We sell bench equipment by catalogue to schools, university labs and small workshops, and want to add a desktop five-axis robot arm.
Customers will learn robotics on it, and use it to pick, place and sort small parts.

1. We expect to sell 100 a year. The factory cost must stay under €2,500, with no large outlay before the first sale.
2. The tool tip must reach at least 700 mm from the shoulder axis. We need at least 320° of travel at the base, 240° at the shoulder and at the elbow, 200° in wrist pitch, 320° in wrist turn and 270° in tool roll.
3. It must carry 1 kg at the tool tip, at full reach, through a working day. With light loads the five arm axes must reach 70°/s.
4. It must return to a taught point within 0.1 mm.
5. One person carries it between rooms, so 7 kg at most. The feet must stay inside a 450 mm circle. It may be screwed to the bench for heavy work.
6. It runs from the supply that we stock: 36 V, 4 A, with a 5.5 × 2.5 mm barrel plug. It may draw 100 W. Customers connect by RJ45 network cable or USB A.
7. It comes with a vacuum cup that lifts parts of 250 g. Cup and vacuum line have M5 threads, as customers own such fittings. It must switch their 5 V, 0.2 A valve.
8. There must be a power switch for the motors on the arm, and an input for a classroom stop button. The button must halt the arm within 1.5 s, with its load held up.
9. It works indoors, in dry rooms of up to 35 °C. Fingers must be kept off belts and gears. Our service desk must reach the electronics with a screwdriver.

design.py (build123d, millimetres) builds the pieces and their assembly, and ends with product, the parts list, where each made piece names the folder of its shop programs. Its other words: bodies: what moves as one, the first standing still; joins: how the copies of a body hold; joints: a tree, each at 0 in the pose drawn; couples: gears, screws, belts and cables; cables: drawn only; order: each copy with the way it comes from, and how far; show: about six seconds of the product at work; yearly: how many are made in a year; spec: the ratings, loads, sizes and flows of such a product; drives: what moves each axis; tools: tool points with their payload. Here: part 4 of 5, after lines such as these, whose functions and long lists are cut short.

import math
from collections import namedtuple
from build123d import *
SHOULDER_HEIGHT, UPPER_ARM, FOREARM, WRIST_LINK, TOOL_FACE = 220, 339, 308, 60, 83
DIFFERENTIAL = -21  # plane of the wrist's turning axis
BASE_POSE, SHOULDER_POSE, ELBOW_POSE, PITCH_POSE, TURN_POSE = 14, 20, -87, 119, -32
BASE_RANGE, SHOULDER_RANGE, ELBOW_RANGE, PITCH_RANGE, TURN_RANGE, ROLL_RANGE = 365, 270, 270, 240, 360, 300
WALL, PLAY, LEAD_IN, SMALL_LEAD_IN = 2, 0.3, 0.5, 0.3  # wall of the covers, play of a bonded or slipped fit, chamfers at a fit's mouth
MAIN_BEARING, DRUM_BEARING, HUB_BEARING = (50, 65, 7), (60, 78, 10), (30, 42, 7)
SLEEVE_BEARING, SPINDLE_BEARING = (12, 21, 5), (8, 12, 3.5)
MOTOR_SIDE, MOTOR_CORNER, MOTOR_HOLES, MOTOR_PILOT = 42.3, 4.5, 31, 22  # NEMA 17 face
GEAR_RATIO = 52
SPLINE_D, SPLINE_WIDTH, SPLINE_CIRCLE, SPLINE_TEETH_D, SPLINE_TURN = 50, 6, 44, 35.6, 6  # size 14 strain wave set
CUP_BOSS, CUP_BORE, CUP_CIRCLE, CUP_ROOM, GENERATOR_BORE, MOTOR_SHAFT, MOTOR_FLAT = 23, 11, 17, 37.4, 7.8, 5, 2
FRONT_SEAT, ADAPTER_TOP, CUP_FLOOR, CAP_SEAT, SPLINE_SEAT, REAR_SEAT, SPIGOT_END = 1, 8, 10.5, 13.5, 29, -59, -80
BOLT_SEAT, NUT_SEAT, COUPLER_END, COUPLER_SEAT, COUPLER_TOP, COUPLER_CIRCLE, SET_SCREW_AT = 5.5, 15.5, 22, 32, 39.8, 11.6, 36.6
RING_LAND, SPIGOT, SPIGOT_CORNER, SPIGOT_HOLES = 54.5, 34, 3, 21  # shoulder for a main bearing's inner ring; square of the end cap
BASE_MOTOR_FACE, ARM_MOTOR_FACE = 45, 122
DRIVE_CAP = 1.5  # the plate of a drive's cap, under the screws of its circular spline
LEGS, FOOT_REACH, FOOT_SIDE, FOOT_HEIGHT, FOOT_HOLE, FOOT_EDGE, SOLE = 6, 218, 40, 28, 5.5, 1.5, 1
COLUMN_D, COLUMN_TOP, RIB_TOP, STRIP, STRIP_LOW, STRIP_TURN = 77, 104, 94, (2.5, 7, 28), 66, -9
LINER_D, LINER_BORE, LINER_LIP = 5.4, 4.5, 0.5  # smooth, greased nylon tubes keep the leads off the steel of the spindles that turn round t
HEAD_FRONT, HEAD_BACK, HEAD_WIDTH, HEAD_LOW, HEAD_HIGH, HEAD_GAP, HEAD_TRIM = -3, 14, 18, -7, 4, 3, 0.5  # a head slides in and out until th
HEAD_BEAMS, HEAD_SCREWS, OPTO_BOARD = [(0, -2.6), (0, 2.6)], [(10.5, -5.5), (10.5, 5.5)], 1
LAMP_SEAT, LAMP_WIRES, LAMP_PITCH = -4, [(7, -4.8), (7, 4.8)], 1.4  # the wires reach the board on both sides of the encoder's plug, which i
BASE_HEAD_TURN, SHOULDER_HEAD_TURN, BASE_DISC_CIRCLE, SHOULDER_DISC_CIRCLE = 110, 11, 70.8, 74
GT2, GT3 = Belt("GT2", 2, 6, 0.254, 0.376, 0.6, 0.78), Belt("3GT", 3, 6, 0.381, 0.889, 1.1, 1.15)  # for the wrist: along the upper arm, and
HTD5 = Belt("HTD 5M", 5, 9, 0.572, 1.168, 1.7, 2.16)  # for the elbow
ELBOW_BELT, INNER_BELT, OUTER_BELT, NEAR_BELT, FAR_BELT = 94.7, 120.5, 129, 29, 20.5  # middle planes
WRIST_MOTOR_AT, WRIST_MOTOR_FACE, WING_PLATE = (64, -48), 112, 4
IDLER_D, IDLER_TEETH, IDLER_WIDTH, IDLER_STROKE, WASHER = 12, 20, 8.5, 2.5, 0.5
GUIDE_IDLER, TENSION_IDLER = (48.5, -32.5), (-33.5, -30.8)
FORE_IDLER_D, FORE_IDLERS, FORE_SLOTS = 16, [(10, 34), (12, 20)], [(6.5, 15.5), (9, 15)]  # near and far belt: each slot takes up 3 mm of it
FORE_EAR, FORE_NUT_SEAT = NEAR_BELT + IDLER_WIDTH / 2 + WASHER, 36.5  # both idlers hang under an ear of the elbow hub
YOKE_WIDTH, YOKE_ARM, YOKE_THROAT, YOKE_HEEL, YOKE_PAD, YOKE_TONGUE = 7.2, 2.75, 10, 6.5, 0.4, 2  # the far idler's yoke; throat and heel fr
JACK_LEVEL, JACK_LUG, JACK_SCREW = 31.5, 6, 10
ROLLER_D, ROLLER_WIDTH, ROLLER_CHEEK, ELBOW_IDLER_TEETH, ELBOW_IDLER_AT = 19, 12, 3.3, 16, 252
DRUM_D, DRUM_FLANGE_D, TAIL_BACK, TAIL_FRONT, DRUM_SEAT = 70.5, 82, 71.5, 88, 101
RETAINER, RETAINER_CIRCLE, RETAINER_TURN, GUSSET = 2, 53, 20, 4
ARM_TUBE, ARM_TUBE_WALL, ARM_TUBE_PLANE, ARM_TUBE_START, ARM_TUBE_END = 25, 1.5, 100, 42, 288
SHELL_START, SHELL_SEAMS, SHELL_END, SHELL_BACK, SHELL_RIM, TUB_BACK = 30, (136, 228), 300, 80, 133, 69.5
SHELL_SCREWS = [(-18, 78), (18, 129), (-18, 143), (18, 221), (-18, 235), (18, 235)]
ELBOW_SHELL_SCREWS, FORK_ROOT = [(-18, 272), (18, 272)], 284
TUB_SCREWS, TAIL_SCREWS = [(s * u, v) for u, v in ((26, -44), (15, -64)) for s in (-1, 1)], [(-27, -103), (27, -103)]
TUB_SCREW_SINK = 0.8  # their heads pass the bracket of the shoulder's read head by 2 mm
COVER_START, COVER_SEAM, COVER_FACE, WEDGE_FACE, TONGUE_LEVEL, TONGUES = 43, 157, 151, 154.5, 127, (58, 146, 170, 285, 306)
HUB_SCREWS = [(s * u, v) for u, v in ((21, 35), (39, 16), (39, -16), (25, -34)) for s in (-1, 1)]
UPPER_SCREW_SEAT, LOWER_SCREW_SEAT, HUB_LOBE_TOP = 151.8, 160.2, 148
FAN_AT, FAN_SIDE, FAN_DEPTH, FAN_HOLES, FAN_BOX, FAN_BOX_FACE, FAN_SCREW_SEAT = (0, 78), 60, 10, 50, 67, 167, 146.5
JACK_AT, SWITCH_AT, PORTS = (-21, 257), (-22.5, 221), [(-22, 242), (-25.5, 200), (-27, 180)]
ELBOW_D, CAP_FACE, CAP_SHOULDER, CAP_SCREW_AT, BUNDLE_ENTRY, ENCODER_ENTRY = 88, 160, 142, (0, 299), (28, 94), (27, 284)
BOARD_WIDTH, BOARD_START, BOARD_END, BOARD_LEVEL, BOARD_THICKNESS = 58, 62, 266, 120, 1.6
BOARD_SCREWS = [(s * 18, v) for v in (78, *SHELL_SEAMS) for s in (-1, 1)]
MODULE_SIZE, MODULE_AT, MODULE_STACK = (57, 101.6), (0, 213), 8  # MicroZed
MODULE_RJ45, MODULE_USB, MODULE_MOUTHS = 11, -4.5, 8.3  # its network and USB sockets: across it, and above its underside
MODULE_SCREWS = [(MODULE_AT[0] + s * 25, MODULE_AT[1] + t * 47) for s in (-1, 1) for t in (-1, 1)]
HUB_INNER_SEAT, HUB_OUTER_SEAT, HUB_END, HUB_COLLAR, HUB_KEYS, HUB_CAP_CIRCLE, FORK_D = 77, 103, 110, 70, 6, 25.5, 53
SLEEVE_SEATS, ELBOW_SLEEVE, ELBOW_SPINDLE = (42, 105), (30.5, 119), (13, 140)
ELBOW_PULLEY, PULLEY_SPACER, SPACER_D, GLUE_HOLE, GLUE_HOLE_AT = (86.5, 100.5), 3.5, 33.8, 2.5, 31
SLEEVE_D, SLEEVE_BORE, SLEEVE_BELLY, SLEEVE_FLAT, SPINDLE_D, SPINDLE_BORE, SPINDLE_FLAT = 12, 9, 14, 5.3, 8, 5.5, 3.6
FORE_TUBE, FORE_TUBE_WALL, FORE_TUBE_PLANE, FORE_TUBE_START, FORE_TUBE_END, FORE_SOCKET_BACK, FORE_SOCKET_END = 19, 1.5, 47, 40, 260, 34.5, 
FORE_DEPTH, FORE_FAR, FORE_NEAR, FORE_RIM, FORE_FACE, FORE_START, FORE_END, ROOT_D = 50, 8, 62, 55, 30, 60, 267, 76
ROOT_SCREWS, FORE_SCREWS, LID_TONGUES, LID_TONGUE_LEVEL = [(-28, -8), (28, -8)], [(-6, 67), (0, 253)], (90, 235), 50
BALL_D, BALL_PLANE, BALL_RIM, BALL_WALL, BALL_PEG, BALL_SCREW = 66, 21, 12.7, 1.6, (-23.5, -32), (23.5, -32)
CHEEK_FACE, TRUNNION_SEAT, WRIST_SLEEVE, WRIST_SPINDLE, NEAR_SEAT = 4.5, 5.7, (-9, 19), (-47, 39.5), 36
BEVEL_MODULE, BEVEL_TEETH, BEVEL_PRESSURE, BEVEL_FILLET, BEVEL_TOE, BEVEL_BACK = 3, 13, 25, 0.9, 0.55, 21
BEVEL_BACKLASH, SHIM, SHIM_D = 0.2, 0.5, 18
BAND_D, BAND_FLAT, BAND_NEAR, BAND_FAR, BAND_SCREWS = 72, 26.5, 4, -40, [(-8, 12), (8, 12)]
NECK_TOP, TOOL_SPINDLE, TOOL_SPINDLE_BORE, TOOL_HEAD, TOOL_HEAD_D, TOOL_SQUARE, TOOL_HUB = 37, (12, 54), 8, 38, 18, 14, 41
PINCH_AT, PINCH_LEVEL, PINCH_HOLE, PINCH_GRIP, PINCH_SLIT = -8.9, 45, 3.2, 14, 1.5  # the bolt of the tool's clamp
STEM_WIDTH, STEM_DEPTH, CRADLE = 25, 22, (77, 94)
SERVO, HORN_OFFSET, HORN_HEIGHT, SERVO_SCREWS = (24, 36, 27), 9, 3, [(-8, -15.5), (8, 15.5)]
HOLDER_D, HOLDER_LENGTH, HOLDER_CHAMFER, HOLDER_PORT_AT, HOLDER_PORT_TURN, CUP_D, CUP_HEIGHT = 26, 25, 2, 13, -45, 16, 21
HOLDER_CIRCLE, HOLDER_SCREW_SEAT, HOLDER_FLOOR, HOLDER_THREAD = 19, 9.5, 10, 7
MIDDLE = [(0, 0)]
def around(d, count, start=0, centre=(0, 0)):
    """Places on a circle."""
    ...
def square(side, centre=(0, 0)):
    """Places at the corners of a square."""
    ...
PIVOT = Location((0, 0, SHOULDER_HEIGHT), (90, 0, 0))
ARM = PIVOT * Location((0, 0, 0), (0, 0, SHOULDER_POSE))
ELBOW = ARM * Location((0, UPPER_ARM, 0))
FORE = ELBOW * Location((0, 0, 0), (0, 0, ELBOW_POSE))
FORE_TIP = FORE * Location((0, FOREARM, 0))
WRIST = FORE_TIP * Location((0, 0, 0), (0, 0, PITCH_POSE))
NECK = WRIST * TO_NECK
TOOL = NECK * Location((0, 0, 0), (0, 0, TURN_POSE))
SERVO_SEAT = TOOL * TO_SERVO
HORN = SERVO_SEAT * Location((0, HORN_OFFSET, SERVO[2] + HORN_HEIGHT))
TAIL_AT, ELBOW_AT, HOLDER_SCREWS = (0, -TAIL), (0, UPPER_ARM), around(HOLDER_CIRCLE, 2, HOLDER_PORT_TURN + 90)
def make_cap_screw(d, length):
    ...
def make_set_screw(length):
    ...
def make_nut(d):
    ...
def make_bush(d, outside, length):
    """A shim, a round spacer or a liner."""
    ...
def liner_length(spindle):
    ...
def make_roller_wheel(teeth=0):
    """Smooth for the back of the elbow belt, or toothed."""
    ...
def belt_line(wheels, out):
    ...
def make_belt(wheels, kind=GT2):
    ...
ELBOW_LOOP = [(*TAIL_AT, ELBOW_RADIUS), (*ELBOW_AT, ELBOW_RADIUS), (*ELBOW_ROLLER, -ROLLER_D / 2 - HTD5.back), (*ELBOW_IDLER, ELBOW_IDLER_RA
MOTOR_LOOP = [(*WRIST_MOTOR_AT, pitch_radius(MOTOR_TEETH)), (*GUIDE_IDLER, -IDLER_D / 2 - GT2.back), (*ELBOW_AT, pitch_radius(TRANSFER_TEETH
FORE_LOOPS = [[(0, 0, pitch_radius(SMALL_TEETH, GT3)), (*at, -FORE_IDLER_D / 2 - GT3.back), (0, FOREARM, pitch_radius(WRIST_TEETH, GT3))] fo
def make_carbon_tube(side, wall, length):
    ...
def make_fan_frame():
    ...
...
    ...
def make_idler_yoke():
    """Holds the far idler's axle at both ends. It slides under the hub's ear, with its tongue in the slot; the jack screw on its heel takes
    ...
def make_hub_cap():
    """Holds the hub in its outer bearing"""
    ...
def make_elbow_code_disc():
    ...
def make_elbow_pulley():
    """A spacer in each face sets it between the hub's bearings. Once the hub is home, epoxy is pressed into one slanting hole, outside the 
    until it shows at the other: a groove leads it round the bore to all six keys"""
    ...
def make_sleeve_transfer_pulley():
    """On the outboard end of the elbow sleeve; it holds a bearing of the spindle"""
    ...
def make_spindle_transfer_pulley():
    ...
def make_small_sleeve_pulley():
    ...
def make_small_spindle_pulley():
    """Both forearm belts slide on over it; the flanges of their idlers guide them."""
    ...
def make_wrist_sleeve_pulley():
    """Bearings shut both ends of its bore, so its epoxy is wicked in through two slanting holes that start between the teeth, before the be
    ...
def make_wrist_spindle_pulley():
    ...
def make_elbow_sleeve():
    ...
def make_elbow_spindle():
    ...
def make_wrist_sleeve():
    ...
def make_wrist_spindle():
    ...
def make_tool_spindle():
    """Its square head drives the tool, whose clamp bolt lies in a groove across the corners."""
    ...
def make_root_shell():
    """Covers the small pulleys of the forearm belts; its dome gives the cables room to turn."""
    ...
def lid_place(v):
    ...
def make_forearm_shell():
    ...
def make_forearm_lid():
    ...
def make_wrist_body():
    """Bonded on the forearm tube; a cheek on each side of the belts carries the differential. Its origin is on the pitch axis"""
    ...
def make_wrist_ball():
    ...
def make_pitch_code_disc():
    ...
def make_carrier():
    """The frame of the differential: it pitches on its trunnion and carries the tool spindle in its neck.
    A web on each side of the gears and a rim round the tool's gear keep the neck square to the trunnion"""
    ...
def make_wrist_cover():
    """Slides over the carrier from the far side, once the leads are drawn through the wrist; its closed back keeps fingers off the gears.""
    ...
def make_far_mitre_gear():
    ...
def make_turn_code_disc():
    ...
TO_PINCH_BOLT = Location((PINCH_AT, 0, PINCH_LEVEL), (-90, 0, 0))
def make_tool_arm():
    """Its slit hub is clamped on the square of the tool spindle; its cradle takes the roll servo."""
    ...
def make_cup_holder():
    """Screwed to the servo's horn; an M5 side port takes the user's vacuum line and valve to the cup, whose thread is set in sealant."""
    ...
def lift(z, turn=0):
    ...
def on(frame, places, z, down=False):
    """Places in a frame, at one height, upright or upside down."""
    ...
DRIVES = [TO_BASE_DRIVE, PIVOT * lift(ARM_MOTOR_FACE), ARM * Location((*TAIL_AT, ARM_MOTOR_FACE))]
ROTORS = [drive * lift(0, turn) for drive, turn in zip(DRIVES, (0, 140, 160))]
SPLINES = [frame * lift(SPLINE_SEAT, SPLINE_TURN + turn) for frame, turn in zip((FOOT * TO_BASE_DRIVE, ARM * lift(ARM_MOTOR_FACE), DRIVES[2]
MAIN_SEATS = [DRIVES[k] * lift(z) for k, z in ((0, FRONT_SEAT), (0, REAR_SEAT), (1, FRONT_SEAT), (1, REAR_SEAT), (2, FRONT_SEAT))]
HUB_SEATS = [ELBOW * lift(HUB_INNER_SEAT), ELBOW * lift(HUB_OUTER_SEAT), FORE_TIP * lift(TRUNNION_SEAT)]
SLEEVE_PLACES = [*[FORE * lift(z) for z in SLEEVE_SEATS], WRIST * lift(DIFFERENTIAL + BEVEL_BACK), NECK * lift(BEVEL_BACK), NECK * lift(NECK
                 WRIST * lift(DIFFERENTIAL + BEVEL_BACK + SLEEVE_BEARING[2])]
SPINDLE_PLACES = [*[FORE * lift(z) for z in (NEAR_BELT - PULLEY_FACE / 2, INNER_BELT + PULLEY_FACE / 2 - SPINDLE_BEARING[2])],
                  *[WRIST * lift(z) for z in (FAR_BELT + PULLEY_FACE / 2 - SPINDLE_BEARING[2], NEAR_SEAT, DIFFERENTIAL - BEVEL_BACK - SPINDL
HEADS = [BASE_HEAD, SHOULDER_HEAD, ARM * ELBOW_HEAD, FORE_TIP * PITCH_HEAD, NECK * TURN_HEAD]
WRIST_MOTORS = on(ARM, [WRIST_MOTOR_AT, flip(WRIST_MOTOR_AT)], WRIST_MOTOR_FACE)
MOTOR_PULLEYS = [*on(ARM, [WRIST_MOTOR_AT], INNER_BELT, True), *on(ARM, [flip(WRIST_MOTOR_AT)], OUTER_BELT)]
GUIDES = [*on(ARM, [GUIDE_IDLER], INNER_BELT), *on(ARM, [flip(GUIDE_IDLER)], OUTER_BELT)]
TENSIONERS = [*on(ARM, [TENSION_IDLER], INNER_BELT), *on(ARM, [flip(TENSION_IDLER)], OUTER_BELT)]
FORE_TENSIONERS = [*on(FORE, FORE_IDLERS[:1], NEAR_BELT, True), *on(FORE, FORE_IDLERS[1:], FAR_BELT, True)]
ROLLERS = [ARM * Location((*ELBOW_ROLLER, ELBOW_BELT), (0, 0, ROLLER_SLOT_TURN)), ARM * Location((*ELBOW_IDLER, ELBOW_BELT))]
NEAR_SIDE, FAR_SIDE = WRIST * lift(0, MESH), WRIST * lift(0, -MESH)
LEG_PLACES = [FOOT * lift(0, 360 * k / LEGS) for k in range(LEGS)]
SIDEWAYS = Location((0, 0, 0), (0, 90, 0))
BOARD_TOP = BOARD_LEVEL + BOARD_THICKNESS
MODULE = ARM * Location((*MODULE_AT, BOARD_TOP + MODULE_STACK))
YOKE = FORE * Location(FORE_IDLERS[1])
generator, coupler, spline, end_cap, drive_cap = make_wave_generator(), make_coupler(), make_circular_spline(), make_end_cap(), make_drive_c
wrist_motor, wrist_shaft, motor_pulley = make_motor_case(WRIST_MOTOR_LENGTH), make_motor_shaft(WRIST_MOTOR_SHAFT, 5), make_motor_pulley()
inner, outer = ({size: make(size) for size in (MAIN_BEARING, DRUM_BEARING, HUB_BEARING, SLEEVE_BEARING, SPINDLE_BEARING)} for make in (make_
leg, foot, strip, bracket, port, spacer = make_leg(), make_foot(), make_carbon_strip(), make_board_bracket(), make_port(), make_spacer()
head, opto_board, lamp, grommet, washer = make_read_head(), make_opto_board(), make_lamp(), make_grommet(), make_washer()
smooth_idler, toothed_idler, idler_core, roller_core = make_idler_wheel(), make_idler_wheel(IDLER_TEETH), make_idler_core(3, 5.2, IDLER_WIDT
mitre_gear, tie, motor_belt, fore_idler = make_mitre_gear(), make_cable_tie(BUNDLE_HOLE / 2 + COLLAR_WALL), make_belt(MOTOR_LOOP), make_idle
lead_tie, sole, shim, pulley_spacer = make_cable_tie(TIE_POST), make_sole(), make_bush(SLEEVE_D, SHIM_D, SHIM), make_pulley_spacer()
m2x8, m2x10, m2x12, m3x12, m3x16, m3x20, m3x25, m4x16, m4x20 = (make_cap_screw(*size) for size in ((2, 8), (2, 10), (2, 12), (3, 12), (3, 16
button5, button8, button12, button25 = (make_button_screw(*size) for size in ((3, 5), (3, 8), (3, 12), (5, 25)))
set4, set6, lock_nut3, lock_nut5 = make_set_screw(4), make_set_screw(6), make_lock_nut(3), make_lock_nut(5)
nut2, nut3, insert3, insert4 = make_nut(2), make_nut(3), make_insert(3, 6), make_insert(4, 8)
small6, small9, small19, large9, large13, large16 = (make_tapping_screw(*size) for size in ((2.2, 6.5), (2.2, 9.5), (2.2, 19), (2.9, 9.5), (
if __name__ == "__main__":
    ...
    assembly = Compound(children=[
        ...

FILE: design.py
        *[place * m2x12 for drive in DRIVES for place in on(drive, around(CUP_CIRCLE, 6), BOLT_SEAT, True)],  # Flexspline bolt
        *[drive * place * lift(NUT_SEAT, 30) * nut2 for drive in DRIVES for place in PolarLocations(CUP_CIRCLE / 2, 6)],  # Flexspline nut
        *[rotor * generator for rotor in ROTORS],  # Wave generator
        *[rotor * coupler for rotor in ROTORS],  # Coupler
        *[place * m2x8 for rotor in ROTORS for place in on(rotor, around(COUPLER_CIRCLE, 2, 90), COUPLER_TOP - 2)],  # Coupler screw
        *[rotor * lift(SET_SCREW_AT) * SIDEWAYS * lift(8) * set6 for rotor in ROTORS],  # Coupler set screw
        *[rotor * lift(SET_SCREW_AT) * SIDEWAYS * lift(3.3) * nut3 for rotor in ROTORS],  # Coupler nut
        *[place * spline for place in SPLINES],  # Circular spline
        *[place * drive_cap for place in SPLINES[1:]],  # Drive cap
        *[place * m3x12 for k, plate in ((0, 0), (2, DRIVE_CAP)) for place in on(SPLINES[k], around(SPLINE_CIRCLE, 6), SPLINE_WIDTH + plate)],  # Spline screw
        *[place * button12 for place in on(SPLINES[1], around(SPLINE_CIRCLE, 6), SPLINE_WIDTH + DRIVE_CAP)],  # Shoulder spline screw
        *[place * insert3 for seat_place in SPLINES for place in on(seat_place, around(SPLINE_CIRCLE, 6), 0)],  # Spline insert
        *[drive * end_cap for drive in DRIVES[:2]],  # End cap
        *[place * insert4 for drive in DRIVES[:2] for place in on(drive, square(SPIGOT_HOLES), SPIGOT_END, True)],  # End cap insert
        # bearings
        *[place * inner[MAIN_BEARING] for place in MAIN_SEATS],  # Main bearing inner
        *[place * outer[MAIN_BEARING] for place in MAIN_SEATS],  # Main bearing outer
        ARM * Location((*TAIL_AT, DRUM_SEAT)) * inner[DRUM_BEARING],  # Drum bearing inner-1
        ARM * Location((*TAIL_AT, DRUM_SEAT)) * outer[DRUM_BEARING],  # Drum bearing outer-1
        *[place * inner[HUB_BEARING] for place in HUB_SEATS],  # Hub bearing inner
        *[place * outer[HUB_BEARING] for place in HUB_SEATS],  # Hub bearing outer
        *[place * inner[SLEEVE_BEARING] for place in SLEEVE_PLACES],  # Sleeve bearing inner
        *[place * outer[SLEEVE_BEARING] for place in SLEEVE_PLACES],  # Sleeve bearing outer
        *[place * inner[SPINDLE_BEARING] for place in SPINDLE_PLACES],  # Spindle bearing inner
        *[place * outer[SPINDLE_BEARING] for place in SPINDLE_PLACES],  # Spindle bearing outer
        # read heads
        *[place * head for place in HEADS],  # Read head
        *[place * lift(HEAD_HIGH) * opto_board for place in HEADS],  # Opto board
        *[place * lamp for frame in HEADS for place in on(frame, HEAD_BEAMS, LAMP_SEAT)],  # Lamp
        *[place * small19 for frame in HEADS for place in on(frame, HEAD_SCREWS, HEAD_HIGH + OPTO_BOARD)],  # Head screw
        # upper arm
        ARM * make_arm_body(),  # Arm body-1
        ARM * make_shoulder_code_disc(),  # Shoulder code disc-1
        *[place * large13 for place in on(ARM, around(SHOULDER_DISC_CIRCLE, 4, 45), ARM_MOTOR_FACE + REAR_SEAT - 5, True)],  # Shoulder disc screw
        ARM * Location((*TAIL_AT, 0)) * make_drive_pulley(),  # Drive pulley-1
        ARM * Location((*TAIL_AT, 0)) * make_drum_retainer(),  # Drum retainer-1
        *[place * small9 for place in on(ARM, around(RETAINER_CIRCLE, 4, RETAINER_TURN, TAIL_AT), DRUM_SEAT + DRUM_BEARING[2] + RETAINER)],  # Retainer screw
        ARM * Location((*TAIL_AT, 0)) * make_drive_disc(),  # Drive disc-1
        ARM * along(ARM_TUBE_PLANE) * lift(ARM_TUBE_START) * make_carbon_tube(ARM_TUBE, ARM_TUBE_WALL, ARM_TUBE_END - ARM_TUBE_START),  # Arm tube-1
        *[ARM * Location((0, v, 0)) * bracket for v in SHELL_SEAMS],  # Board bracket
        ARM * make_elbow_housing(),  # Elbow housing-1
        *[place * wrist_motor for place in WRIST_MOTORS],  # Wrist motor
        *[place * wrist_shaft for place in WRIST_MOTORS],  # Wrist motor shaft
        *[place * button8 for motor, side in zip(WRIST_MOTORS, (1, -1)) for place in on(motor, [(x, y) for x, y in square(MOTOR_HOLES) if y < 0 or x * side > 0], WING_PLATE)],  # Wrist motor screw
        *[place * motor_pulley for place in MOTOR_PULLEYS],  # Motor pulley
        *[place * lift(-7.5, turn) * SIDEWAYS * lift(out) * set4 for place in MOTOR_PULLEYS for turn, out in ((0, 6), (90, 6.5))],  # Pulley set screw
        *[place * smooth_idler for place in GUIDES],  # Guide idler
        *[place * idler_core for place in GUIDES],  # Guide idler core
        *[place * toothed_idler for place in TENSIONERS],  # Tension idler
        *[place * idler_core for place in TENSIONERS],  # Tension idler core
        *[place * fore_idler for place in FORE_TENSIONERS],  # Forearm idler
        *[place * idler_core for place in FORE_TENSIONERS],  # Forearm idler core
        *[place * lift(IDLER_WIDTH / 2) * m3x16 for place in (GUIDES[0], TENSIONERS[0], FORE_TENSIONERS[0])],  # Short idler screw
        *[place * lift(IDLER_WIDTH / 2) * m3x25 for place in (GUIDES[1], TENSIONERS[1])],  # Long idler screw
        *[place * lift(-IDLER_WIDTH / 2 - WASHER) * washer for place in (*TENSIONERS, FORE_TENSIONERS[0])],  # Idler washer
        YOKE * make_idler_yoke(),  # Idler yoke-1
        YOKE * Location((0, 0, YOKE_FOOT), (180, 0, 0)) * make_cap_screw(3, 30),  # Yoke screw-1
        FORE * TO_JACK * insert3,  # Jack insert-1
        YOKE * Location((YOKE_HEEL + JACK_SCREW, 0, JACK_LEVEL), (0, 90, 0)) * make_set_screw(JACK_SCREW),  # Jack screw-1
        *[place * lock_nut3 for place in on(ARM, [TENSION_IDLER, flip(TENSION_IDLER)], WRIST_MOTOR_FACE + 1, True) + on(FORE, FORE_IDLERS, FORE_NUT_SEAT)],  # Idler nut
        ROLLERS[0] * make_roller_wheel(),  # Elbow roller-1
        ROLLERS[0] * roller_core,  # Elbow roller core-1
        ROLLERS[1] * make_roller_wheel(ELBOW_IDLER_TEETH),  # Elbow idler-1
        ROLLERS[1] * roller_core,  # Elbow idler core-1
        *[place * Location((0, 0, -ROLLER_WIDTH / 2 - ROLLER_CHEEK), (180, 0, 0)) * button25 for place in ROLLERS],  # Roller bolt
        *[place * lift(ROLLER_WIDTH / 2 + ROLLER_CHEEK) * lock_nut5 for place in ROLLERS],  # Roller nut
        ARM * lift(ELBOW_BELT) * make_belt(ELBOW_LOOP, HTD5),  # Elbow belt-1
        ARM * lift(INNER_BELT) * motor_belt,  # Motor belt-1
        ARM * lift(OUTER_BELT) * Location((0, 0, 0), (0, 180, 0)) * motor_belt,  # Motor belt-2
        # controller
        ARM * lift(BOARD_LEVEL) * make_motor_board(),  # Motor board-1
        *[place * large9 for place in on(ARM, BOARD_SCREWS, BOARD_TOP)],  # Board screw
        *[place * spacer for place in on(ARM, MODULE_SCREWS, BOARD_TOP)],  # Spacer
        MODULE * make_module(),  # Processor module-1
        MODULE * module_mouth(MODULE_RJ45) * make_network_plug(),  # Network plug-1
        MODULE * module_mouth(MODULE_USB) * make_usb_plug(),  # USB plug-1
        *[place * button5 for place in on(ARM, MODULE_SCREWS, BOARD_LEVEL, True) + on(ARM, MODULE_SCREWS, BOARD_TOP + MODULE_STACK + 1.6)],  # Spacer screw
        ARM * Location((*FAN_AT, COVER_FACE)) * make_fan_frame(),  # Fan frame-1
        ARM * Location((*FAN_AT, COVER_FACE)) * make_fan_rotor(),  # Fan rotor-1
        *[place * small19 for place in on(ARM, square(FAN_HOLES, FAN_AT), FAN_SCREW_SEAT, True)],  # Fan screw
        ARM * port_place(JACK_AT) * make_jack(),  # Supply jack-1
        ARM * port_place(JACK_AT) * lift(COVER_FACE - WALL - WEDGE_FACE - 4) * make_nut(8),  # Jack nut-1
        ARM * port_place(SWITCH_AT) * make_switch(),  # Motor switch-1
        *[ARM * port_place(at) * port for at in PORTS],  # Panel port
        ARM * NETWORK_PLACE * make_network_port(),  # Network port-1
        # covers of the upper arm
        ARM * make_front_shoulder_shell(),  # Front shoulder shell-1
        ARM * make_rear_shoulder_shell(),  # Rear shoulder shell-1
        ARM * make_tail_shell(),  # Tail shell-1
        *[place * large9 for place in on(ARM, TUB_SCREWS, TUB_BACK + TUB_SCREW_SINK, True) + on(ARM, TAIL_SCREWS, TUB_BACK, True)],  # Tail screw
        ARM * make_lower_shell(),  # Lower shell-1
        ARM * make_middle_shell(),  # Middle shell-1
        ARM * make_front_elbow_shell(),  # Front elbow shell-1
        ARM * make_rear_elbow_shell(),  # Rear elbow shell-1
        *[place * small6 for place in on(ARM, ELBOW_SHELL_SCREWS, SHELL_BACK, True)],  # Elbow shell screw
        *[place * large9 for place in on(ARM, SHELL_SCREWS, SHELL_BACK, True)],  # Shell screw
        ARM * make_shoulder_cover(),  # Shoulder cover-1
        *[place * small9 for place in on(ARM, HUB_SCREWS[:4], UPPER_SCREW_SEAT)],  # Shoulder cover screw
        *[place * small19 for place in on(ARM, HUB_SCREWS[4:], LOWER_SCREW_SEAT)],  # Wing screw
        ARM * make_fan_cover(),  # Fan cover-1
        ARM * Location((*FAN_AT, 0)) * make_fan_grille(),  # Fan grille-1
        ARM * make_socket_cover(),  # Socket cover-1
        ARM * make_vent_grille(),  # Vent grille-1
        ARM * make_elbow_cap(),  # Elbow cap-1
        *[ARM * side_place(v) * small6 for v in TONGUES],  # Cover screw
        ARM * Location((*CAP_SCREW_AT, CAP_FACE + 1)) * washer,  # Cap washer-1
        ARM * Location((*CAP_SCREW_AT, CAP_FACE + 1 + WASHER)) * large16,  # Cap screw-1
        # elbow and forearm
        FORE * make_elbow_hub(),  # Elbow hub-1
        FORE * make_elbow_code_disc(),  # Elbow code disc-1
        FORE * make_elbow_pulley(),  # Elbow pulley-1
        *[FORE * lift(z) * pulley_spacer for z in (HUB_INNER_SEAT + HUB_BEARING[2], HUB_OUTER_SEAT - PULLEY_SPACER)],  # Pulley spacer
        FORE * make_hub_cap(),  # Hub cap-1
        *[place * small9 for place in on(FORE, around(HUB_CAP_CIRCLE, 3), HUB_END + 2.5)],  # Hub cap screw
        FORE * make_elbow_sleeve(),  # Elbow sleeve-1
        FORE * make_sleeve_transfer_pulley(),  # Sleeve transfer pulley-1
        FORE * make_small_sleeve_pulley(),  # Small sleeve pulley-1
        FORE * make_elbow_spindle(),  # Elbow spindle-1
        FORE * lift(ELBOW_SPINDLE[0] - LINER_LIP) * make_bush(LINER_BORE, LINER_D, liner_length(ELBOW_SPINDLE)),  # Elbow liner-1
        FORE * make_spindle_transfer_pulley(),  # Spindle transfer pulley-1
        FORE * make_small_spindle_pulley(),  # Small spindle pulley-1
        FORE * along(FORE_TUBE_PLANE) * lift(FORE_TUBE_START) * make_carbon_tube(FORE_TUBE, FORE_TUBE_WALL, FORE_TUBE_END - FORE_TUBE_START),  # Forearm tube-1
        FORE * lift(NEAR_BELT) * make_belt(FORE_LOOPS[0], GT3),  # Near forearm belt-1
        FORE * lift(FAR_BELT) * make_belt(FORE_LOOPS[1], GT3),  # Far forearm belt-1
        *[place * lead_tie for place in (ARM * TO_ARM_TIE, FORE * TO_FORE_TIE)],  # Lead tie
        FORE * make_root_shell(),  # Root shell-1
        FORE * make_forearm_shell(),  # Forearm shell-1
        *[place * large9 for place in on(FORE, ROOT_SCREWS + FORE_SCREWS, FORE_FAR, True)],  # Forearm screw
        FORE * make_forearm_lid(),  # Forearm lid-1
        *[FORE * lid_place(v) * small6 for v in LID_TONGUES],  # Forearm lid screw
        # wrist
        FORE_TIP * make_wrist_body(),  # Wrist body-1
        FORE_TIP * make_wrist_ball(),  # Wrist ball-1
        FORE_TIP * Location((*BALL_SCREW, BALL_RIM - 3), (180, 0, 0)) * small9,  # Dome screw-1
        WRIST * make_carrier(),  # Carrier-1
        WRIST * make_pitch_code_disc(),  # Pitch code disc-1
        WRIST * make_wrist_cover(),  # Wrist cover-1
        *[place * small6 for place in on(WRIST, BAND_SCREWS, DIFFERENTIAL - BEVEL_BACK - 7, True)],  # Wrist cover screw
        NEAR_SIDE * make_wrist_sleeve(),  # Wrist sleeve-1
        NEAR_SIDE * make_wrist_sleeve_pulley(),  # Wrist sleeve pulley-1
        NEAR_SIDE * lift(DIFFERENTIAL) * mitre_gear,  # Mitre gear-1
        FAR_SIDE * make_wrist_spindle(),  # Wrist spindle-1
        FAR_SIDE * lift(WRIST_SPINDLE[0] - LINER_LIP) * make_bush(LINER_BORE, LINER_D, liner_length(WRIST_SPINDLE)),  # Wrist liner-1
        FAR_SIDE * make_wrist_spindle_pulley(),  # Wrist spindle pulley-1
        FAR_SIDE * Location((0, 0, DIFFERENTIAL), (180, 0, 0)) * make_far_mitre_gear(),  # Far mitre gear-1
        *[frame * lift(BEVEL_BACK - SHIM) * shim for frame in (WRIST * lift(DIFFERENTIAL), TOOL)],  # Gear shim

        # tool
        TOOL * lift(0, 180) * mitre_gear,  # Mitre gear-2
        TOOL * lift(0, 180) * make_tool_spindle(),  # Tool spindle-1
        TOOL * lift(0, 180) * make_turn_code_disc(),  # Turn code disc-1
        TOOL * make_tool_arm(),  # Tool arm-1
        TOOL * TO_PINCH_BOLT * lift(PINCH_GRIP / 2) * washer,  # Pinch washer-1
        TOOL * TO_PINCH_BOLT * lift(PINCH_GRIP / 2 + WASHER) * m3x20,  # Pinch bolt-1
        TOOL * TO_PINCH_BOLT * Location((0, 0, -PINCH_GRIP / 2), (180, 0, 0)) * lock_nut3,  # Pinch nut-1
        SERVO_SEAT * make_servo_case(),  # Servo-1
        *[place * m2x10 for place in on(SERVO_SEAT, SERVO_SCREWS, CRADLE[0] - TOOL_FACE, True)],  # Servo screw
        HORN * make_servo_horn(),  # Servo horn-1
        HORN * make_cup_holder(),  # Cup holder-1
        *[place * m2x12 for place in on(HORN, HOLDER_SCREWS, HOLDER_SCREW_SEAT)],  # Holder screw
        HORN * lift(HOLDER_LENGTH) * make_cup_fitting(),  # Cup fitting-1
        HORN * lift(HOLDER_LENGTH) * make_cup(),  # Suction cup-1
    ])


# ================================================================ the product
def copies(piece, *numbers):
    return [f"{piece}-{n}" for n in numbers or [1]]


def batch(piece, count, which=1):
    """The which-th set of count copies."""
    return copies(piece, *range(count * (which - 1) + 1, count * which + 1))


def ones(*pieces):
    return [f"{piece}-1" for piece in pieces]


def point(frame, x=0, y=0, z=0):
    return [round(v, 3) for v in (frame * Location((x, y, z))).position]


def way(frame, x=0, y=0, z=0):
    return [round(v, 5) for v in (frame * Location((x, y, z))).position - frame.position]


def printed(name, finish="black plastic"):
    return {"folder": name.lower().replace(" ", "_"), "material": "PA12", "finish": finish}


def bought(name, material, finish, grams, **more):
    return {"bought": name, "material": material, "finish": finish, "grams": grams, **more}


def tapped(d, pitch, places, start, end):
    return [{"male": False, "d": d, "pitch": pitch, "from": [x, y, start], "to": [x, y, end]} for x, y in places]


def bearing(name, label, inner_grams, outer_grams):
    return {f"{name} bearing inner": bought(label, "bearing steel", "ground steel", inner_grams), f"{name} bearing outer": bought(label, "bearing steel", "ground steel", outer_grams)}


def belt(wheels, kind, cords, pull, grams):
    """An endless belt, which its idler stretches by a few tenths."""
    teeth = int(belt_line(wheels, 0).length / kind.pitch)
    return bought(f"timing belt {kind.name}, {kind.width} wide, endless, {teeth * kind.pitch} long, {teeth} teeth, {cords} cords, working pull {pull} N", "rubber", "black rubber", grams, flexible=True)


def idler(name, label, grams, core_share=0.25):
    return {name: bought(label, "aluminium 6061", "aluminium", (1 - core_share) * grams), f"{name} core": bought(label, "bearing steel", "ground steel", core_share * grams)}


PRINTED = ["Base hub", "Foot", "Base clamp", "Column", "Base code disc", "Main pivot", "Pivot lid", "Flexspline cap", "Coupler", "End cap", "Read head", "Arm body",
           "Shoulder code disc", "Drive pulley", "Drum retainer", "Drive disc", "Board bracket", "Elbow housing",
           "Front shoulder shell", "Rear shoulder shell", "Tail shell", "Lower shell", "Middle shell", "Front elbow shell", "Rear elbow shell",
           "Shoulder cover", "Fan cover", "Fan grille", "Socket cover", "Vent grille", "Elbow cap", "Elbow hub", "Elbow code disc", "Elbow pulley", "Pulley spacer", "Idler yoke", "Hub cap",
           "Sleeve transfer pulley", "Small sleeve pulley", "Spindle transfer pulley", "Small spindle pulley", "Root shell", "Forearm shell", "Forearm lid", "Wrist body",
           "Wrist ball", "Carrier", "Pitch code disc", "Wrist cover", "Wrist sleeve pulley", "Wrist spindle pulley", "Mitre gear", "Far mitre gear", "Turn code disc", "Tool arm"]
# Machine screws and set screws that have no lock nut are set in thread locker.
FASTENERS = {"ISO4762 M2x8": ["Coupler screw"], "ISO4762 M2x10": ["Servo screw"], "ISO4762 M2x12": ["Flexspline bolt", "Holder screw"],
             "ISO4762 M3x12": ["Adapter screw", "Spline screw"], "ISO4762 M3x16": ["Short idler screw"], "ISO4762 M3x20": ["Pinch bolt"], "ISO4762 M3x25": ["Long idler screw"],
             "ISO4762 M3x30": ["Yoke screw"], "ISO4026 M3x10": ["Jack screw"], "ISO4762 M4x16": ["Pivot screw"], "ISO4762 M4x20": ["Clamp screw"], "ISO7380 M3x5": ["Spacer screw"], "ISO7380 M3x8": ["Wrist motor screw"],
             "ISO7380 M3x12": ["Shoulder spline screw"], "ISO7380 M5x25": ["Roller bolt"], "ISO4026 M3x4": ["Pulley set screw"], "ISO4026 M3x6": ["Coupler set screw"],
             "ISO4032 M2": ["Flexspline nut"], "ISO4032 M3": ["Coupler nut"], "ISO10511 M3": ["Idler nut", "Pinch nut"], "ISO10511 M4": ["Clamp nut"], "ISO7040 M5": ["Roller nut"],
             "ISO4035 M8x0.75": ["Jack nut"], "ISO7089 M3": ["Cap washer", "Idler washer", "Pinch washer"],
             "TAPPING 2.2x6.5": ["Cover screw", "Elbow shell screw", "Forearm lid screw", "Wrist cover screw"],
             "TAPPING 2.2x9.5": ["Base disc screw", "Retainer screw", "Shoulder cover screw", "Hub cap screw", "Dome screw"],
             "TAPPING 2.2x19": ["Head screw", "Wing screw", "Fan screw"], "TAPPING 2.9x9.5": ["Lid screw", "Board screw", "Tail screw", "Shell screw", "Forearm screw"],
             "TAPPING 2.9x13": ["Shoulder disc screw"], "TAPPING 2.9x16": ["Cap screw"]}
INSERTS = {"Spline insert": "INSERT M3x6", "Jack insert": "INSERT M3x6", "End cap insert": "INSERT M4x8"}
GEAR_SET = f"strain wave reducer, cup component set 14, {GEAR_RATIO} to 1, 7 N m"  # packed with 7 g of grease
GEAR_MOTOR, WRIST_MOTOR = "NEMA 17 stepper motor 42 x 48, 0.9 deg, 2 A, 0.46 N m, long D shaft 5", "NEMA 17 stepper motor 42 x 40, 0.9 deg, 1.7 A, 0.36 N m, D shaft 5"
FAN, SUCTION_CUP = "axial fan 60 x 60 x 10, 5 V 1 W", "vacuum suction cup 16 mm, silicone, M5 male, 7 N"
ROLL_SERVO = "smart servo 24 x 36 x 27, 7.4 V, 0.39 N m, 300 deg, M2 holes, metal horn"
MOTOR_THREADS = tapped(3, 0.5, square(MOTOR_HOLES), 0, -4.5)

PIECES = {
    **{name: printed(name) for name in PRINTED},
    **{name: {"bought": size, "finish": "zinc steel"} for size, names in FASTENERS.items() for name in names},
    **{name: {"bought": size} for name, size in INSERTS.items()},
    "Leg": {"folder": "leg", "material": "aluminium 6063-T6", "finish": "black paint"},
    "Adapter": {"folder": "adapter", "material": "aluminium 6061-T6", "finish": "aluminium"},
    "Drive cap": {"folder": "drive_cap", "material": "aluminium 6061-T6", "finish": "aluminium"},
    "Elbow sleeve": {"folder": "elbow_sleeve", "material": "aluminium 6061-T6", "finish": "aluminium"},
    "Wrist sleeve": {"folder": "wrist_sleeve", "material": "aluminium 6061-T6", "finish": "aluminium"},
    "Tool spindle": {"folder": "tool_spindle", "material": "aluminium 6061-T6", "finish": "aluminium"},
    "Elbow spindle": {"folder": "elbow_spindle", "material": "stainless steel 304", "finish": "stainless steel"},
    "Wrist spindle": {"folder": "wrist_spindle", "material": "stainless steel 304", "finish": "stainless steel"},
    "Cup holder": {"folder": "cup_holder", "material": "aluminium 6061-T6", "finish": "aluminium", "threads": tapped(5, 0.8, MIDDLE, HOLDER_LENGTH, HOLDER_LENGTH - HOLDER_THREAD)},
    "Motor board": {"folder": "motor_board", "material": "FR4", "finish": "green plastic"},
    "Opto board": {"folder": "opto_board", "material": "FR4", "finish": "green plastic"},
    "Arm tube": bought(f"carbon fibre square tube 25 x 1.5, {ARM_TUBE_END - ARM_TUBE_START} long", "carbon fibre", "black plastic", 53),
    "Forearm tube": bought(f"carbon fibre square tube 19 x 1.5, {FORE_TUBE_END - FORE_TUBE_START} long", "carbon fibre", "black plastic", 35.5),
    "Carbon strip": bought("pultruded carbon strip 7 x 2.5, 28 long", "carbon fibre", "black plastic", 0.8),
    "Gear motor": bought(GEAR_MOTOR, "laminated steel", "black paint", 363, threads=MOTOR_THREADS),
    "Gear motor shaft": bought(GEAR_MOTOR, "stainless steel 303", "ground steel", 7),
    "Wrist motor": bought(WRIST_MOTOR, "laminated steel", "black paint", 276, threads=MOTOR_THREADS),
    "Wrist motor shaft": bought(WRIST_MOTOR, "stainless steel 303", "ground steel", 4),
    "Circular spline": bought(GEAR_SET, "alloy steel", "grey steel", 45),
    "Flexspline": bought(GEAR_SET, "alloy steel", "bright steel", 18),
    "Wave generator": bought(GEAR_SET, "bearing steel", "bright steel", 27, threads=tapped(2, 0.4, around(COUPLER_CIRCLE, 2, 90), COUPLER_SEAT, SPLINE_SEAT - 1)),
    **bearing("Main", "thin section bearing 6810, 50 x 65 x 7, shielded, 6.1 kN", 21, 30),
    **bearing("Drum", "thin section bearing 6812, 60 x 78 x 10, shielded, 11.4 kN", 42, 62),
    **bearing("Hub", "thin section bearing 6806, 30 x 42 x 7, shielded, 2.9 kN", 10, 16),
    **bearing("Sleeve", "thin section bearing 6801, 12 x 21 x 5, shielded, 1 kN", 2.4, 3.6),
    **bearing("Spindle", "miniature ball bearing MR128, 8 x 12 x 3.5, shielded, 0.27 kN", 0.4, 0.6),
    "Motor pulley": bought("GT2 pulley 16T, hub 13 with two set screws, for a 5 mm D shaft", "aluminium 6061", "aluminium", 3.3,
                           threads=[{"male": False, "d": 3, "pitch": 0.5, "from": [6.5 * x, 6.5 * y, -7.5], "to": [2.5 * x, 2.5 * y, -7.5]} for x, y in ((1, 0), (0, 1))]),
    **idler("Guide idler", "GT2 idler pulley, smooth, ball bearings, bore 3", 4), **idler("Tension idler", f"GT2 idler pulley, {IDLER_TEETH} teeth, ball bearings, bore 3", 4),
    **idler("Forearm idler", f"GT2 idler pulley {FORE_IDLER_D}, smooth, ball bearings, bore 3", 5, 0.2),
    "Gear shim": bought(f"shim ring {SLEEVE_D} x {SHIM_D} x {SHIM}, steel, DIN 988", "steel strip, cold rolled", "steel", 0.555),
    **{name: bought(f"thin-wall nylon tube {LINER_D} x {LINER_BORE}, {liner_length(spindle):g} long", "PA12", "white plastic", grams)
       for name, spindle, grams in (("Elbow liner", ELBOW_SPINDLE, 0.9), ("Wrist liner", WRIST_SPINDLE, 0.6))},
    "Sole": bought(f"self-adhesive rubber pad {FOOT_SIDE} x {FOOT_SIDE} x {SOLE}, with a hole", "rubber", "black rubber", 1.9),
    **idler("Elbow roller", f"belt tension roller {ROLLER_D} x {ROLLER_WIDTH}, smooth, ball bearings, bore 5", 12),
    **idler("Elbow idler", f"HTD 5M idler pulley, {ELBOW_IDLER_TEETH} teeth, no flanges, ball bearings, bore 5", 16),
    "Elbow belt": belt(ELBOW_LOOP, HTD5, "glass", 162, 40), "Motor belt": belt(MOTOR_LOOP, GT2, "glass", 26, 7),
    **{f"{side} forearm belt": belt(loop, GT3, "glass", 120, 10) for side, loop in zip(("Near", "Far"), FORE_LOOPS)},
    "Cable grommet": bought("split rubber grommet 20 x 7 for four cables", "rubber", "black rubber", 2.5),
    "Cable tie": bought("nylon cable tie, 3.6 wide", "PA66", "black plastic", 0.5, flexible=True),
    "Lead tie": bought("short nylon cable tie, 3.6 wide", "PA66", "black plastic", 0.2, flexible=True),
    "Lamp": bought("side-looking infrared LED, 1.2 V 0.02 W, 65 mA at most", "epoxy", "clear", 0.1),
    "Processor module": bought("MicroZed processor and FPGA module, 5 V 5 W", "FR4", "red plastic", 45),
    "Spacer": bought(f"hexagon standoff M3 x {MODULE_STACK}, female", "brass", "nickel", 1.2, threads=tapped(3, 0.5, MIDDLE, 0, MODULE_STACK)),
    "Fan frame": bought(FAN, "PBT", "black plastic", 16), "Fan rotor": bought(FAN, "PBT", "black plastic", 10),
    "Supply jack": bought("DC barrel socket 5.5 x 2.5, long M8 neck, 48 V 5 A", "brass", "nickel", 3, threads=[{"male": True, "d": 8, "pitch": 0.75, "from": [0, 0, 0], "to": [0, 0, -10.5]}]),
    "Motor switch": bought("rectangular rocker switch 15 x 10.5, cut-out 13.5 x 8.5, 1-pole, 3 A, snap-in", "PA66", "black plastic", 2),
    "Panel port": bought("panel socket, USB A size, snap-in, with lead", "PBT", "dark grey plastic", 4),  # remote stop, valve and USB leave by the same kind of socket
    "Network port": bought("panel socket RJ45, snap-in, with lead", "PBT", "dark grey plastic", 5),
    "Network plug": bought("RJ45 plug 8P8C with boot", "PC", "grey plastic", 2), "USB plug": bought("USB A plug, moulded", "PVC", "black plastic", 5),
    "Servo": bought(ROLL_SERVO, "engineering plastic", "dark grey plastic", 15, threads=tapped(2, 0.4, SERVO_SCREWS, 0, 6)),
    "Servo horn": bought(ROLL_SERVO, "aluminium 6061", "dark grey paint", 3, threads=tapped(2, 0.4, HOLDER_SCREWS, 0, 0.3 - HORN_HEIGHT)),
    "Cup fitting": bought(SUCTION_CUP, "brass", "nickel", 3, threads=[{"male": True, "d": 5, "pitch": 0.8, "from": [0, 0, 0], "to": [0, 0, -4.5]}]),
    "Suction cup": bought(SUCTION_CUP, "silicone", "white plastic", 1.5),
}


def drive_stator(k):
    return [*copies("Gear motor", k), *copies("Adapter", k), *batch("Adapter screw", 4, k), *copies("Flexspline", k), *copies("Flexspline cap", k), *batch("Flexspline bolt", 6, k), *batch("Flexspline nut", 6, k)]


def drive_rotor(k):
    return [f"{piece}-{k}" for piece in ("Gear motor shaft", "Wave generator", "Coupler", "Coupler set screw", "Coupler nut")] + batch("Coupler screw", 2, k)


def encoder(k):
    return [f"Read head-{k}", f"Opto board-{k}", *batch("Lamp", 2, k), *batch("Head screw", 2, k)]


# Each idler: its body, its wheel, the link and the place where it turns, and the joint, pulley and belt that turn it
IDLERS = [
    *[(f"{kind.lower()} {k}", f"{kind}-{k}", "upper arm", places[k - 1], f"wrist rotor {k}", f"Motor pulley-{k}", f"Motor belt-{k}")
      for kind, places in (("Guide idler", GUIDES), ("Tension idler", TENSIONERS)) for k in (1, 2)],
    ("forearm idler 1", "Forearm idler-1", "forearm", FORE_TENSIONERS[0], "elbow sleeve", "Small sleeve pulley-1", "Near forearm belt-1"),
    ("forearm idler 2", "Forearm idler-2", "forearm", FORE_TENSIONERS[1], "elbow spindle", "Small spindle pulley-1", "Far forearm belt-1"),
    *[(kind.lower(), f"{kind}-1", "upper arm", place, "elbow drum", "Drive pulley-1", "Elbow belt-1") for kind, place in zip(("Elbow roller", "Elbow idler"), ROLLERS)],
]
BODIES = {
    "base": ones("Base hub"),
    "turret": [*ones("Main pivot", "Pivot lid", "Cable tie", "Cable grommet"), *batch("Lid screw", 2), *batch("Pivot screw", 8), *drive_stator(1), *drive_stator(2), *batch("End cap", 2), *batch("End cap insert", 8),
               *batch("Main bearing inner", 4), *encoder(1), *encoder(2)],
    "base rotor": drive_rotor(1), "shoulder rotor": drive_rotor(2), "elbow rotor": drive_rotor(3),
    "upper arm": [*ones("Arm body", "Shoulder code disc", "Arm tube", "Elbow housing", "Elbow belt", "Motor board", "Processor module", "Network plug", "USB plug", "Network port", "Fan frame", "Fan rotor", "Supply jack", "Motor switch",
                        "Front shoulder shell", "Rear shoulder shell", "Tail shell", "Lower shell", "Middle shell", "Front elbow shell", "Rear elbow shell", "Shoulder cover",
                        "Fan cover", "Fan grille", "Socket cover", "Vent grille", "Elbow cap", "Cap washer", "Cap screw", "Drum bearing inner", "Drum retainer", "Elbow roller core", "Elbow idler core"),
                  *batch("Retainer screw", 4), *batch("Roller bolt", 2), *batch("Roller nut", 2), *batch("Guide idler core", 2), *batch("Tension idler core", 2), *batch("Elbow shell screw", 2),
                  *drive_stator(3), *encoder(3), "Cable tie-2", "Cable grommet-2", "Lead tie-1", "Jack nut-1", "Circular spline-2", "Drive cap-1", *batch("Shoulder spline screw", 6), *batch("Spline insert", 6, 2), *copies("Main bearing outer", 3, 4), "Main bearing inner-5",
                  *batch("Hub bearing outer", 2), *batch("Shoulder disc screw", 4), *batch("Board bracket", 2), *batch("Wrist motor", 2), *batch("Wrist motor screw", 6),
                  *batch("Short idler screw", 2), *batch("Long idler screw", 2), *batch("Idler washer", 2), *batch("Idler nut", 2), *batch("Motor belt", 2), *batch("Board screw", 6), *batch("Spacer", 4),
                  *batch("Spacer screw", 8), *batch("Fan screw", 4), *batch("Panel port", 3), *batch("Tail screw", 6), *batch("Shell screw", 6), *batch("Shoulder cover screw", 4), *batch("Wing screw", 4), *batch("Cover screw", 5)],
    "elbow drum": [*ones("Drive pulley", "Drive disc", "Drum bearing outer"), "Main bearing outer-5", "Circular spline-3", "Drive cap-2", *batch("Spline screw", 6, 2), *batch("Spline insert", 6, 3)],
    **{f"wrist rotor {k}": [f"Wrist motor shaft-{k}", f"Motor pulley-{k}", *batch("Pulley set screw", 2, k)] for k in (1, 2)},
    **{body: [wheel] for body, wheel, *_ in IDLERS},
    "forearm": [*ones("Elbow hub", "Elbow code disc", "Elbow pulley", "Hub cap", "Forearm tube", "Root shell", "Forearm shell", "Forearm lid", "Wrist body", "Wrist ball"), *batch("Hub cap screw", 3),
                *batch("Hub bearing inner", 2), "Hub bearing outer-3", *batch("Sleeve bearing outer", 2), "Spindle bearing outer-4", *ones("Near forearm belt", "Far forearm belt"), *batch("Forearm screw", 4),
                *batch("Forearm lid screw", 2), "Dome screw-1", *encoder(4), *batch("Forearm idler core", 2), "Short idler screw-3", *ones("Idler yoke", "Yoke screw", "Jack insert", "Jack screw"),
                *batch("Pulley spacer", 2), "Idler washer-3", *copies("Idler nut", 3, 4), "Lead tie-2"],
    "elbow sleeve": [*ones("Elbow sleeve", "Sleeve transfer pulley", "Small sleeve pulley"), *batch("Sleeve bearing inner", 2), *batch("Spindle bearing outer", 2)],
    "elbow spindle": [*ones("Elbow spindle", "Elbow liner", "Spindle transfer pulley", "Small spindle pulley"), *batch("Spindle bearing inner", 2)],
    "wrist": [*ones("Carrier", "Pitch code disc", "Wrist cover"), *batch("Wrist cover screw", 2), "Hub bearing inner-3", *copies("Sleeve bearing outer", 3, 4, 5, 6), "Spindle bearing outer-5", *encoder(5)],
    "near gear": [*ones("Wrist sleeve", "Wrist sleeve pulley", "Mitre gear", "Gear shim"), *copies("Sleeve bearing inner", 3, 6), "Spindle bearing outer-3"],
    "far gear": [*ones("Wrist spindle", "Wrist liner", "Wrist spindle pulley", "Far mitre gear"), *copies("Spindle bearing inner", 3, 4, 5)],
    "tool": ["Mitre gear-2", "Gear shim-2", *ones("Tool spindle", "Turn code disc", "Tool arm", "Pinch bolt", "Pinch washer", "Pinch nut", "Servo"), *batch("Servo screw", 2), *copies("Sleeve bearing inner", 4, 5)],
    "cup": [*ones("Servo horn", "Cup holder", "Cup fitting", "Suction cup"), *batch("Holder screw", 2)],
}


def joined(kind, host, *guests):
    return [[guest, host, kind] for guest in guests]


# Glue is epoxy, on abraded faces. The tubes are bonded on a jig that sets each link's length and keeps its axes parallel.
# Pulleys, gears, couplers and discs go on their flats and keys dry, and thin epoxy is wicked in after the bearings are pressed home; the elbow pulley and the wrist sleeve's pulley have holes for it. At 120 C it lets go again.
JOINS = [
    *joined("glue", "Base hub-1", *batch("Leg", LEGS)), *[[f"Foot-{k}", f"Leg-{k}", "glue"] for k in range(1, LEGS + 1)], *[[f"Sole-{k}", f"Foot-{k}", "glue"] for k in range(1, LEGS + 1)],
    *joined("clamp", "Base hub-1", "Base clamp-1", "Column-1"), *joined("glue", "Column-1", *batch("Carbon strip", LEGS)),
    *joined("press", "Column-1", *batch("Main bearing outer", 2), *batch("Spline insert", 6)),
    *[join for k in (1, 2) for join in joined("glue", f"Gear motor-{k}", f"End cap-{k}") + joined("press", f"End cap-{k}", f"Main bearing inner-{2 * k}", *batch("End cap insert", 4, k))],
    *[[f"Main bearing inner-{2 * k - 1}", f"Adapter-{k}", "press"] for k in (1, 2, 3)], *joined("press", "Main pivot-1", *batch("End cap", 2)),
    *[[f"{piece}-{k}", f"{host}-{k}", "glue"] for piece, host in (("Flexspline", "Adapter"), ("Coupler", "Gear motor shaft")) for k in (1, 2, 3)],
    ["Base code disc-1", "Main bearing outer-2", "press"], ["Shoulder code disc-1", "Main bearing outer-4", "press"],
    *[join for k in range(1, 6) for join in joined("glue", f"Read head-{k}", *batch("Lamp", 2, k))],
    *joined("press", "Arm body-1", *copies("Main bearing outer", 3, 4), "Drum bearing inner-1", *batch("Spline insert", 6, 2)), *joined("glue", "Arm body-1", "Gear motor-3", "Arm tube-1"),
    *joined("glue", "Arm tube-1", *batch("Board bracket", 2), "Elbow housing-1"), *joined("press", "Elbow housing-1", *batch("Hub bearing outer", 2)),
    *joined("press", "Drive pulley-1", "Drum bearing outer-1"), *joined("glue", "Drive pulley-1", "Drive disc-1"), *joined("press", "Drive disc-1", "Main bearing outer-5", *batch("Spline insert", 6, 3)),
    *joined("glue", "Socket cover-1", "Vent grille-1"), *joined("snap", "Socket cover-1", "Motor switch-1", *batch("Panel port", 3)),
    ["Network port-1", "Fan cover-1", "snap"], ["Network plug-1", "Processor module-1", "snap"], ["USB plug-1", "Processor module-1", "press"],
    ["Cable tie-1", "Pivot lid-1", "tie"], ["Cable tie-2", "Lower shell-1", "tie"], ["Cable grommet-1", "Pivot lid-1", "press"], ["Cable grommet-2", "Lower shell-1", "press"],
    ["Lead tie-1", "Elbow housing-1", "tie"], ["Lead tie-2", "Elbow hub-1", "tie"],
    *joined("press", "Elbow hub-1", *batch("Hub bearing inner", 2), *batch("Sleeve bearing outer", 2), "Jack insert-1"), *joined("glue", "Elbow hub-1", "Elbow pulley-1", "Elbow code disc-1", "Forearm tube-1"),
    *joined("glue", "Wrist body-1", "Forearm tube-1"), *joined("press", "Wrist body-1", "Hub bearing outer-3", "Spindle bearing outer-4"),
    *joined("press", "Elbow sleeve-1", *batch("Sleeve bearing inner", 2)), *joined("glue", "Elbow sleeve-1", "Sleeve transfer pulley-1", "Small sleeve pulley-1"),
    ["Spindle bearing outer-1", "Small sleeve pulley-1", "press"], ["Spindle bearing outer-2", "Sleeve transfer pulley-1", "press"], ["Spindle bearing outer-3", "Wrist sleeve pulley-1", "press"],
    *joined("press", "Elbow spindle-1", *batch("Spindle bearing inner", 2)), *joined("glue", "Elbow spindle-1", "Spindle transfer pulley-1", "Small spindle pulley-1", "Elbow liner-1"),
    *joined("press", "Carrier-1", "Hub bearing inner-3", *copies("Sleeve bearing outer", 3, 4, 5, 6), "Spindle bearing outer-5"), *joined("glue", "Carrier-1", "Pitch code disc-1"),
    *joined("press", "Wrist sleeve-1", *copies("Sleeve bearing inner", 3, 6)), *joined("glue", "Wrist sleeve-1", "Wrist sleeve pulley-1", "Mitre gear-1"),
    *joined("press", "Wrist spindle-1", *copies("Spindle bearing inner", 3, 4, 5)), *joined("glue", "Wrist spindle-1", "Wrist spindle pulley-1", "Far mitre gear-1", "Wrist liner-1"),
    *joined("press", "Tool spindle-1", *copies("Sleeve bearing inner", 4, 5)), *joined("glue", "Tool spindle-1", "Mitre gear-2", "Turn code disc-1"), *joined("clamp", "Tool spindle-1", "Tool arm-1"),
]


def hinge(name, parent, child, frame, z=0, span=None, pose=0):
    """A hinge about a frame's z; a span lies evenly about the straight position."""
    joint = {"name": name, "type": "hinge", "on": parent, "moves": child, "at": point(frame, z=z), "axis": way(frame, z=1)}
    return {**joint, "range": [-span / 2 - pose, span / 2 - pose]} if span else joint


JOINTS = [
    hinge("base", "base", "turret", Location(), COLUMN_TOP, BASE_RANGE, -BASE_POSE),
    hinge("shoulder", "turret", "upper arm", PIVOT, ARM_TUBE_PLANE, SHOULDER_RANGE, SHOULDER_POSE),
    hinge("elbow", "upper arm", "forearm", ELBOW, ELBOW_BELT, ELBOW_RANGE, ELBOW_POSE),
    hinge("wrist pitch", "forearm", "wrist", FORE_TIP, TRUNNION_SEAT, PITCH_RANGE, PITCH_POSE),
    {**hinge("wrist turn", "wrist", "tool", NECK, NECK_TOP, TURN_RANGE, TURN_POSE), "after": {"wrist pitch": -PITCH_POSE}},  # a full turn needs the wrist within 90 deg of straight
    hinge("tool roll", "tool", "cup", HORN, 0, ROLL_RANGE),
    hinge("base rotor", "turret", "base rotor", DRIVES[0]), hinge("shoulder rotor", "turret", "shoulder rotor", DRIVES[1]),
    hinge("elbow drum", "upper arm", "elbow drum", DRIVES[2]), hinge("elbow rotor", "upper arm", "elbow rotor", DRIVES[2]),
    hinge("near gear", "wrist", "near gear", WRIST), hinge("far gear", "wrist", "far gear", WRIST, DIFFERENTIAL - BEVEL_BACK),
    hinge("elbow sleeve", "forearm", "elbow sleeve", FORE, SLEEVE_SEATS[0]), hinge("elbow spindle", "forearm", "elbow spindle", FORE, NEAR_BELT),
    *[hinge(f"wrist rotor {k}", "upper arm", f"wrist rotor {k}", place) for k, place in enumerate(WRIST_MOTORS, 1)],
    *[hinge(body, link, body, place) for body, _, link, place, *_ in IDLERS],
]


def belted(follows, drive, wheel, driver, belt_copy, **more):
    return {"follows": follows, "drive": drive, "between": [wheel, driver], "belt": belt_copy, **more}


COUPLES = [
    *[{"follows": rotor, "drive": drive, "ratio": GEAR_RATIO, "between": [f"Wave generator-{k}", f"Circular spline-{k}"], "unit": True}
      for k, (rotor, drive) in enumerate((("base rotor", "base"), ("shoulder rotor", "shoulder"), ("elbow rotor", "elbow drum")), 1)],
    belted("elbow drum", "elbow", "Drive pulley-1", "Elbow pulley-1", "Elbow belt-1"),
    {"follows": "near gear", "drive": "wrist turn", "ratio": -1, "between": ["Mitre gear-1", "Mitre gear-2"]},
    {"follows": "far gear", "drive": "wrist turn", "ratio": 1, "between": ["Far mitre gear-1", "Mitre gear-2"]},
    belted("elbow sleeve", "far gear", "Small sleeve pulley-1", "Wrist spindle pulley-1", "Near forearm belt-1"),
    belted("elbow spindle", "near gear", "Small spindle pulley-1", "Wrist sleeve pulley-1", "Far forearm belt-1"),
    belted("wrist rotor 1", "elbow sleeve", "Motor pulley-1", "Sleeve transfer pulley-1", "Motor belt-1"),
    belted("wrist rotor 2", "elbow spindle", "Motor pulley-2", "Spindle transfer pulley-1", "Motor belt-2"),
    *[belted(body, drive, wheel, driver, belt_copy, crossed=body.startswith(("guide", "forearm", "elbow roller"))) for body, wheel, _, _, drive, driver, belt_copy in IDLERS],
]


# ---------------------------------------------------------------- order of assembly
def put(names, frame=Location(), x=0, y=0, z=1, travel=40):
    """A step: the copies come from that side of the frame."""
    return {"put": [names] if isinstance(names, str) else names, "from": way(frame, x, y, z), "travel": travel}


def slip(names, frame, *moves):
    """A step of several straight moves, told from the place outward."""
    return {"put": [names] if isinstance(names, str) else names, "path": [way(frame, *move) for move in moves]}


def first(*names):
    return {"put": list(names)}


def rings(kind, k=1):
    return [f"{kind} bearing inner-{k}", f"{kind} bearing outer-{k}"]


def lay(name, how="wound"):
    return {"put": [name], "in_place": how}


def drive_unit(k):
    frame, rotor = DRIVES[k - 1], ROTORS[k - 1]
    gear = [first(f"Adapter-{k}"), put(f"Flexspline-{k}", frame), put(f"Flexspline cap-{k}", frame), put(batch("Flexspline nut", 6, k), frame), put(batch("Flexspline bolt", 6, k), frame, z=-1)]
    steps = [first(f"Gear motor-{k}", f"Gear motor shaft-{k}"), {"group": f"cup {k}", "steps": gear}, put(f"@cup {k}", frame, travel=50), put(batch("Adapter screw", 4, k), frame, travel=50),
             put(f"Wave generator-{k}", frame), put(f"Coupler-{k}", frame), put(f"Coupler nut-{k}", frame), put(batch("Coupler screw", 2, k), frame), put(f"Coupler set screw-{k}", rotor, 1, 0, 0)]
    if k < 3:
        steps += [put(rings("Main", 2 * k - 1), frame, travel=50), put(f"End cap-{k}", frame, z=-1), put(batch("End cap insert", 4, k), frame, z=-1), put(rings("Main", 2 * k), frame, z=-1)]
    return {"group": f"drive {k}", "steps": steps}


def fit_spline(k, screws):
    frame = DRIVES[k - 1]
    return [put(batch("Spline insert", 6, k), frame), put(f"Circular spline-{k}", frame), *[put(f"Drive cap-{k - 1}", frame)] * (k > 1), put(screws, frame)]


def fit_head(k, *moves):
    frame = HEADS[k - 1]
    return [{"group": f"head {k}", "steps": [first(f"Read head-{k}"), put(batch("Lamp", 2, k), frame, z=-1), put(f"Opto board-{k}", frame)]},
            slip(f"@head {k}", frame, *moves), put(batch("Head screw", 2, k), frame)]


def wheel(kind, k=1):
    return [f"{kind}-{k}", f"{kind} core-{k}"]


def fit_wrist_motor(k, screws):
    pulley, guide, tensioner = MOTOR_PULLEYS[k - 1], GUIDES[k - 1], TENSIONERS[k - 1]
    return [put([f"Wrist motor-{k}", f"Wrist motor shaft-{k}"], ARM, z=-1, travel=80), put(batch("Wrist motor screw", 3, k), ARM),
            put(f"Motor pulley-{k}", ARM), put(f"Pulley set screw-{2 * k - 1}", pulley, 1, 0, 0, 8), put(f"Pulley set screw-{2 * k}", pulley, 0, 1, 0, 8),
            put(wheel("Guide idler", k), guide), put(f"{screws}-1", guide), put(f"Idler washer-{k}", tensioner),
            slip(wheel("Tension idler", k), ARM, (0, 0, 10 if k == 1 else 5), (20 * (-1) ** k, 0, 0), (0, 0, 40)), put(f"{screws}-2", tensioner)]


BASE_STEPS = [
    first("Column-1"), *[put(f"Carbon strip-{k}", place * lift(0, STRIP_TURN), 1, 0, 0) for k, place in enumerate(LEG_PLACES, 1)],
    drive_unit(1), put("@drive 1", travel=110), *fit_spline(1, batch("Spline screw", 6)), put("Base code disc-1"), put(batch("Base disc screw", 3)),
]
DIFFERENTIAL_STEPS = [
    first("Carrier-1"), slip(rings("Sleeve", 6), WRIST, (0, 0, -11), (0, -50, 0)), slip(rings("Sleeve", 3), WRIST, (0, 0, -6), (0, -50, 0)), slip(rings("Spindle", 5), WRIST, (0, 0, 5), (0, -50, 0)),
    put(rings("Sleeve", 4), NECK, z=-1, travel=60), put(rings("Sleeve", 5), NECK), put("Tool spindle-1", NECK),
    *[put(name, NECK, z=-1, travel=60) for name in ("Gear shim-2", "Mitre gear-2", "Gear shim-1", "Mitre gear-1", "Far mitre gear-1")], put("Wrist sleeve-1", WRIST), put("Wrist spindle-1", WRIST, travel=70),
    put("Wrist liner-1", WRIST, travel=90), put("Turn code disc-1", NECK), *fit_head(5, (40, 0, 0)),
]
TOOL_STEPS = [
    first("Tool arm-1"), put("Pinch nut-1", TOOL, 0, -1, 0), put(ones("Servo", "Servo horn"), HORN), put(batch("Servo screw", 2), HORN, z=-1, travel=100),
    put("Cup holder-1", HORN), put(batch("Holder screw", 2), HORN), put(ones("Cup fitting", "Suction cup"), HORN),
]
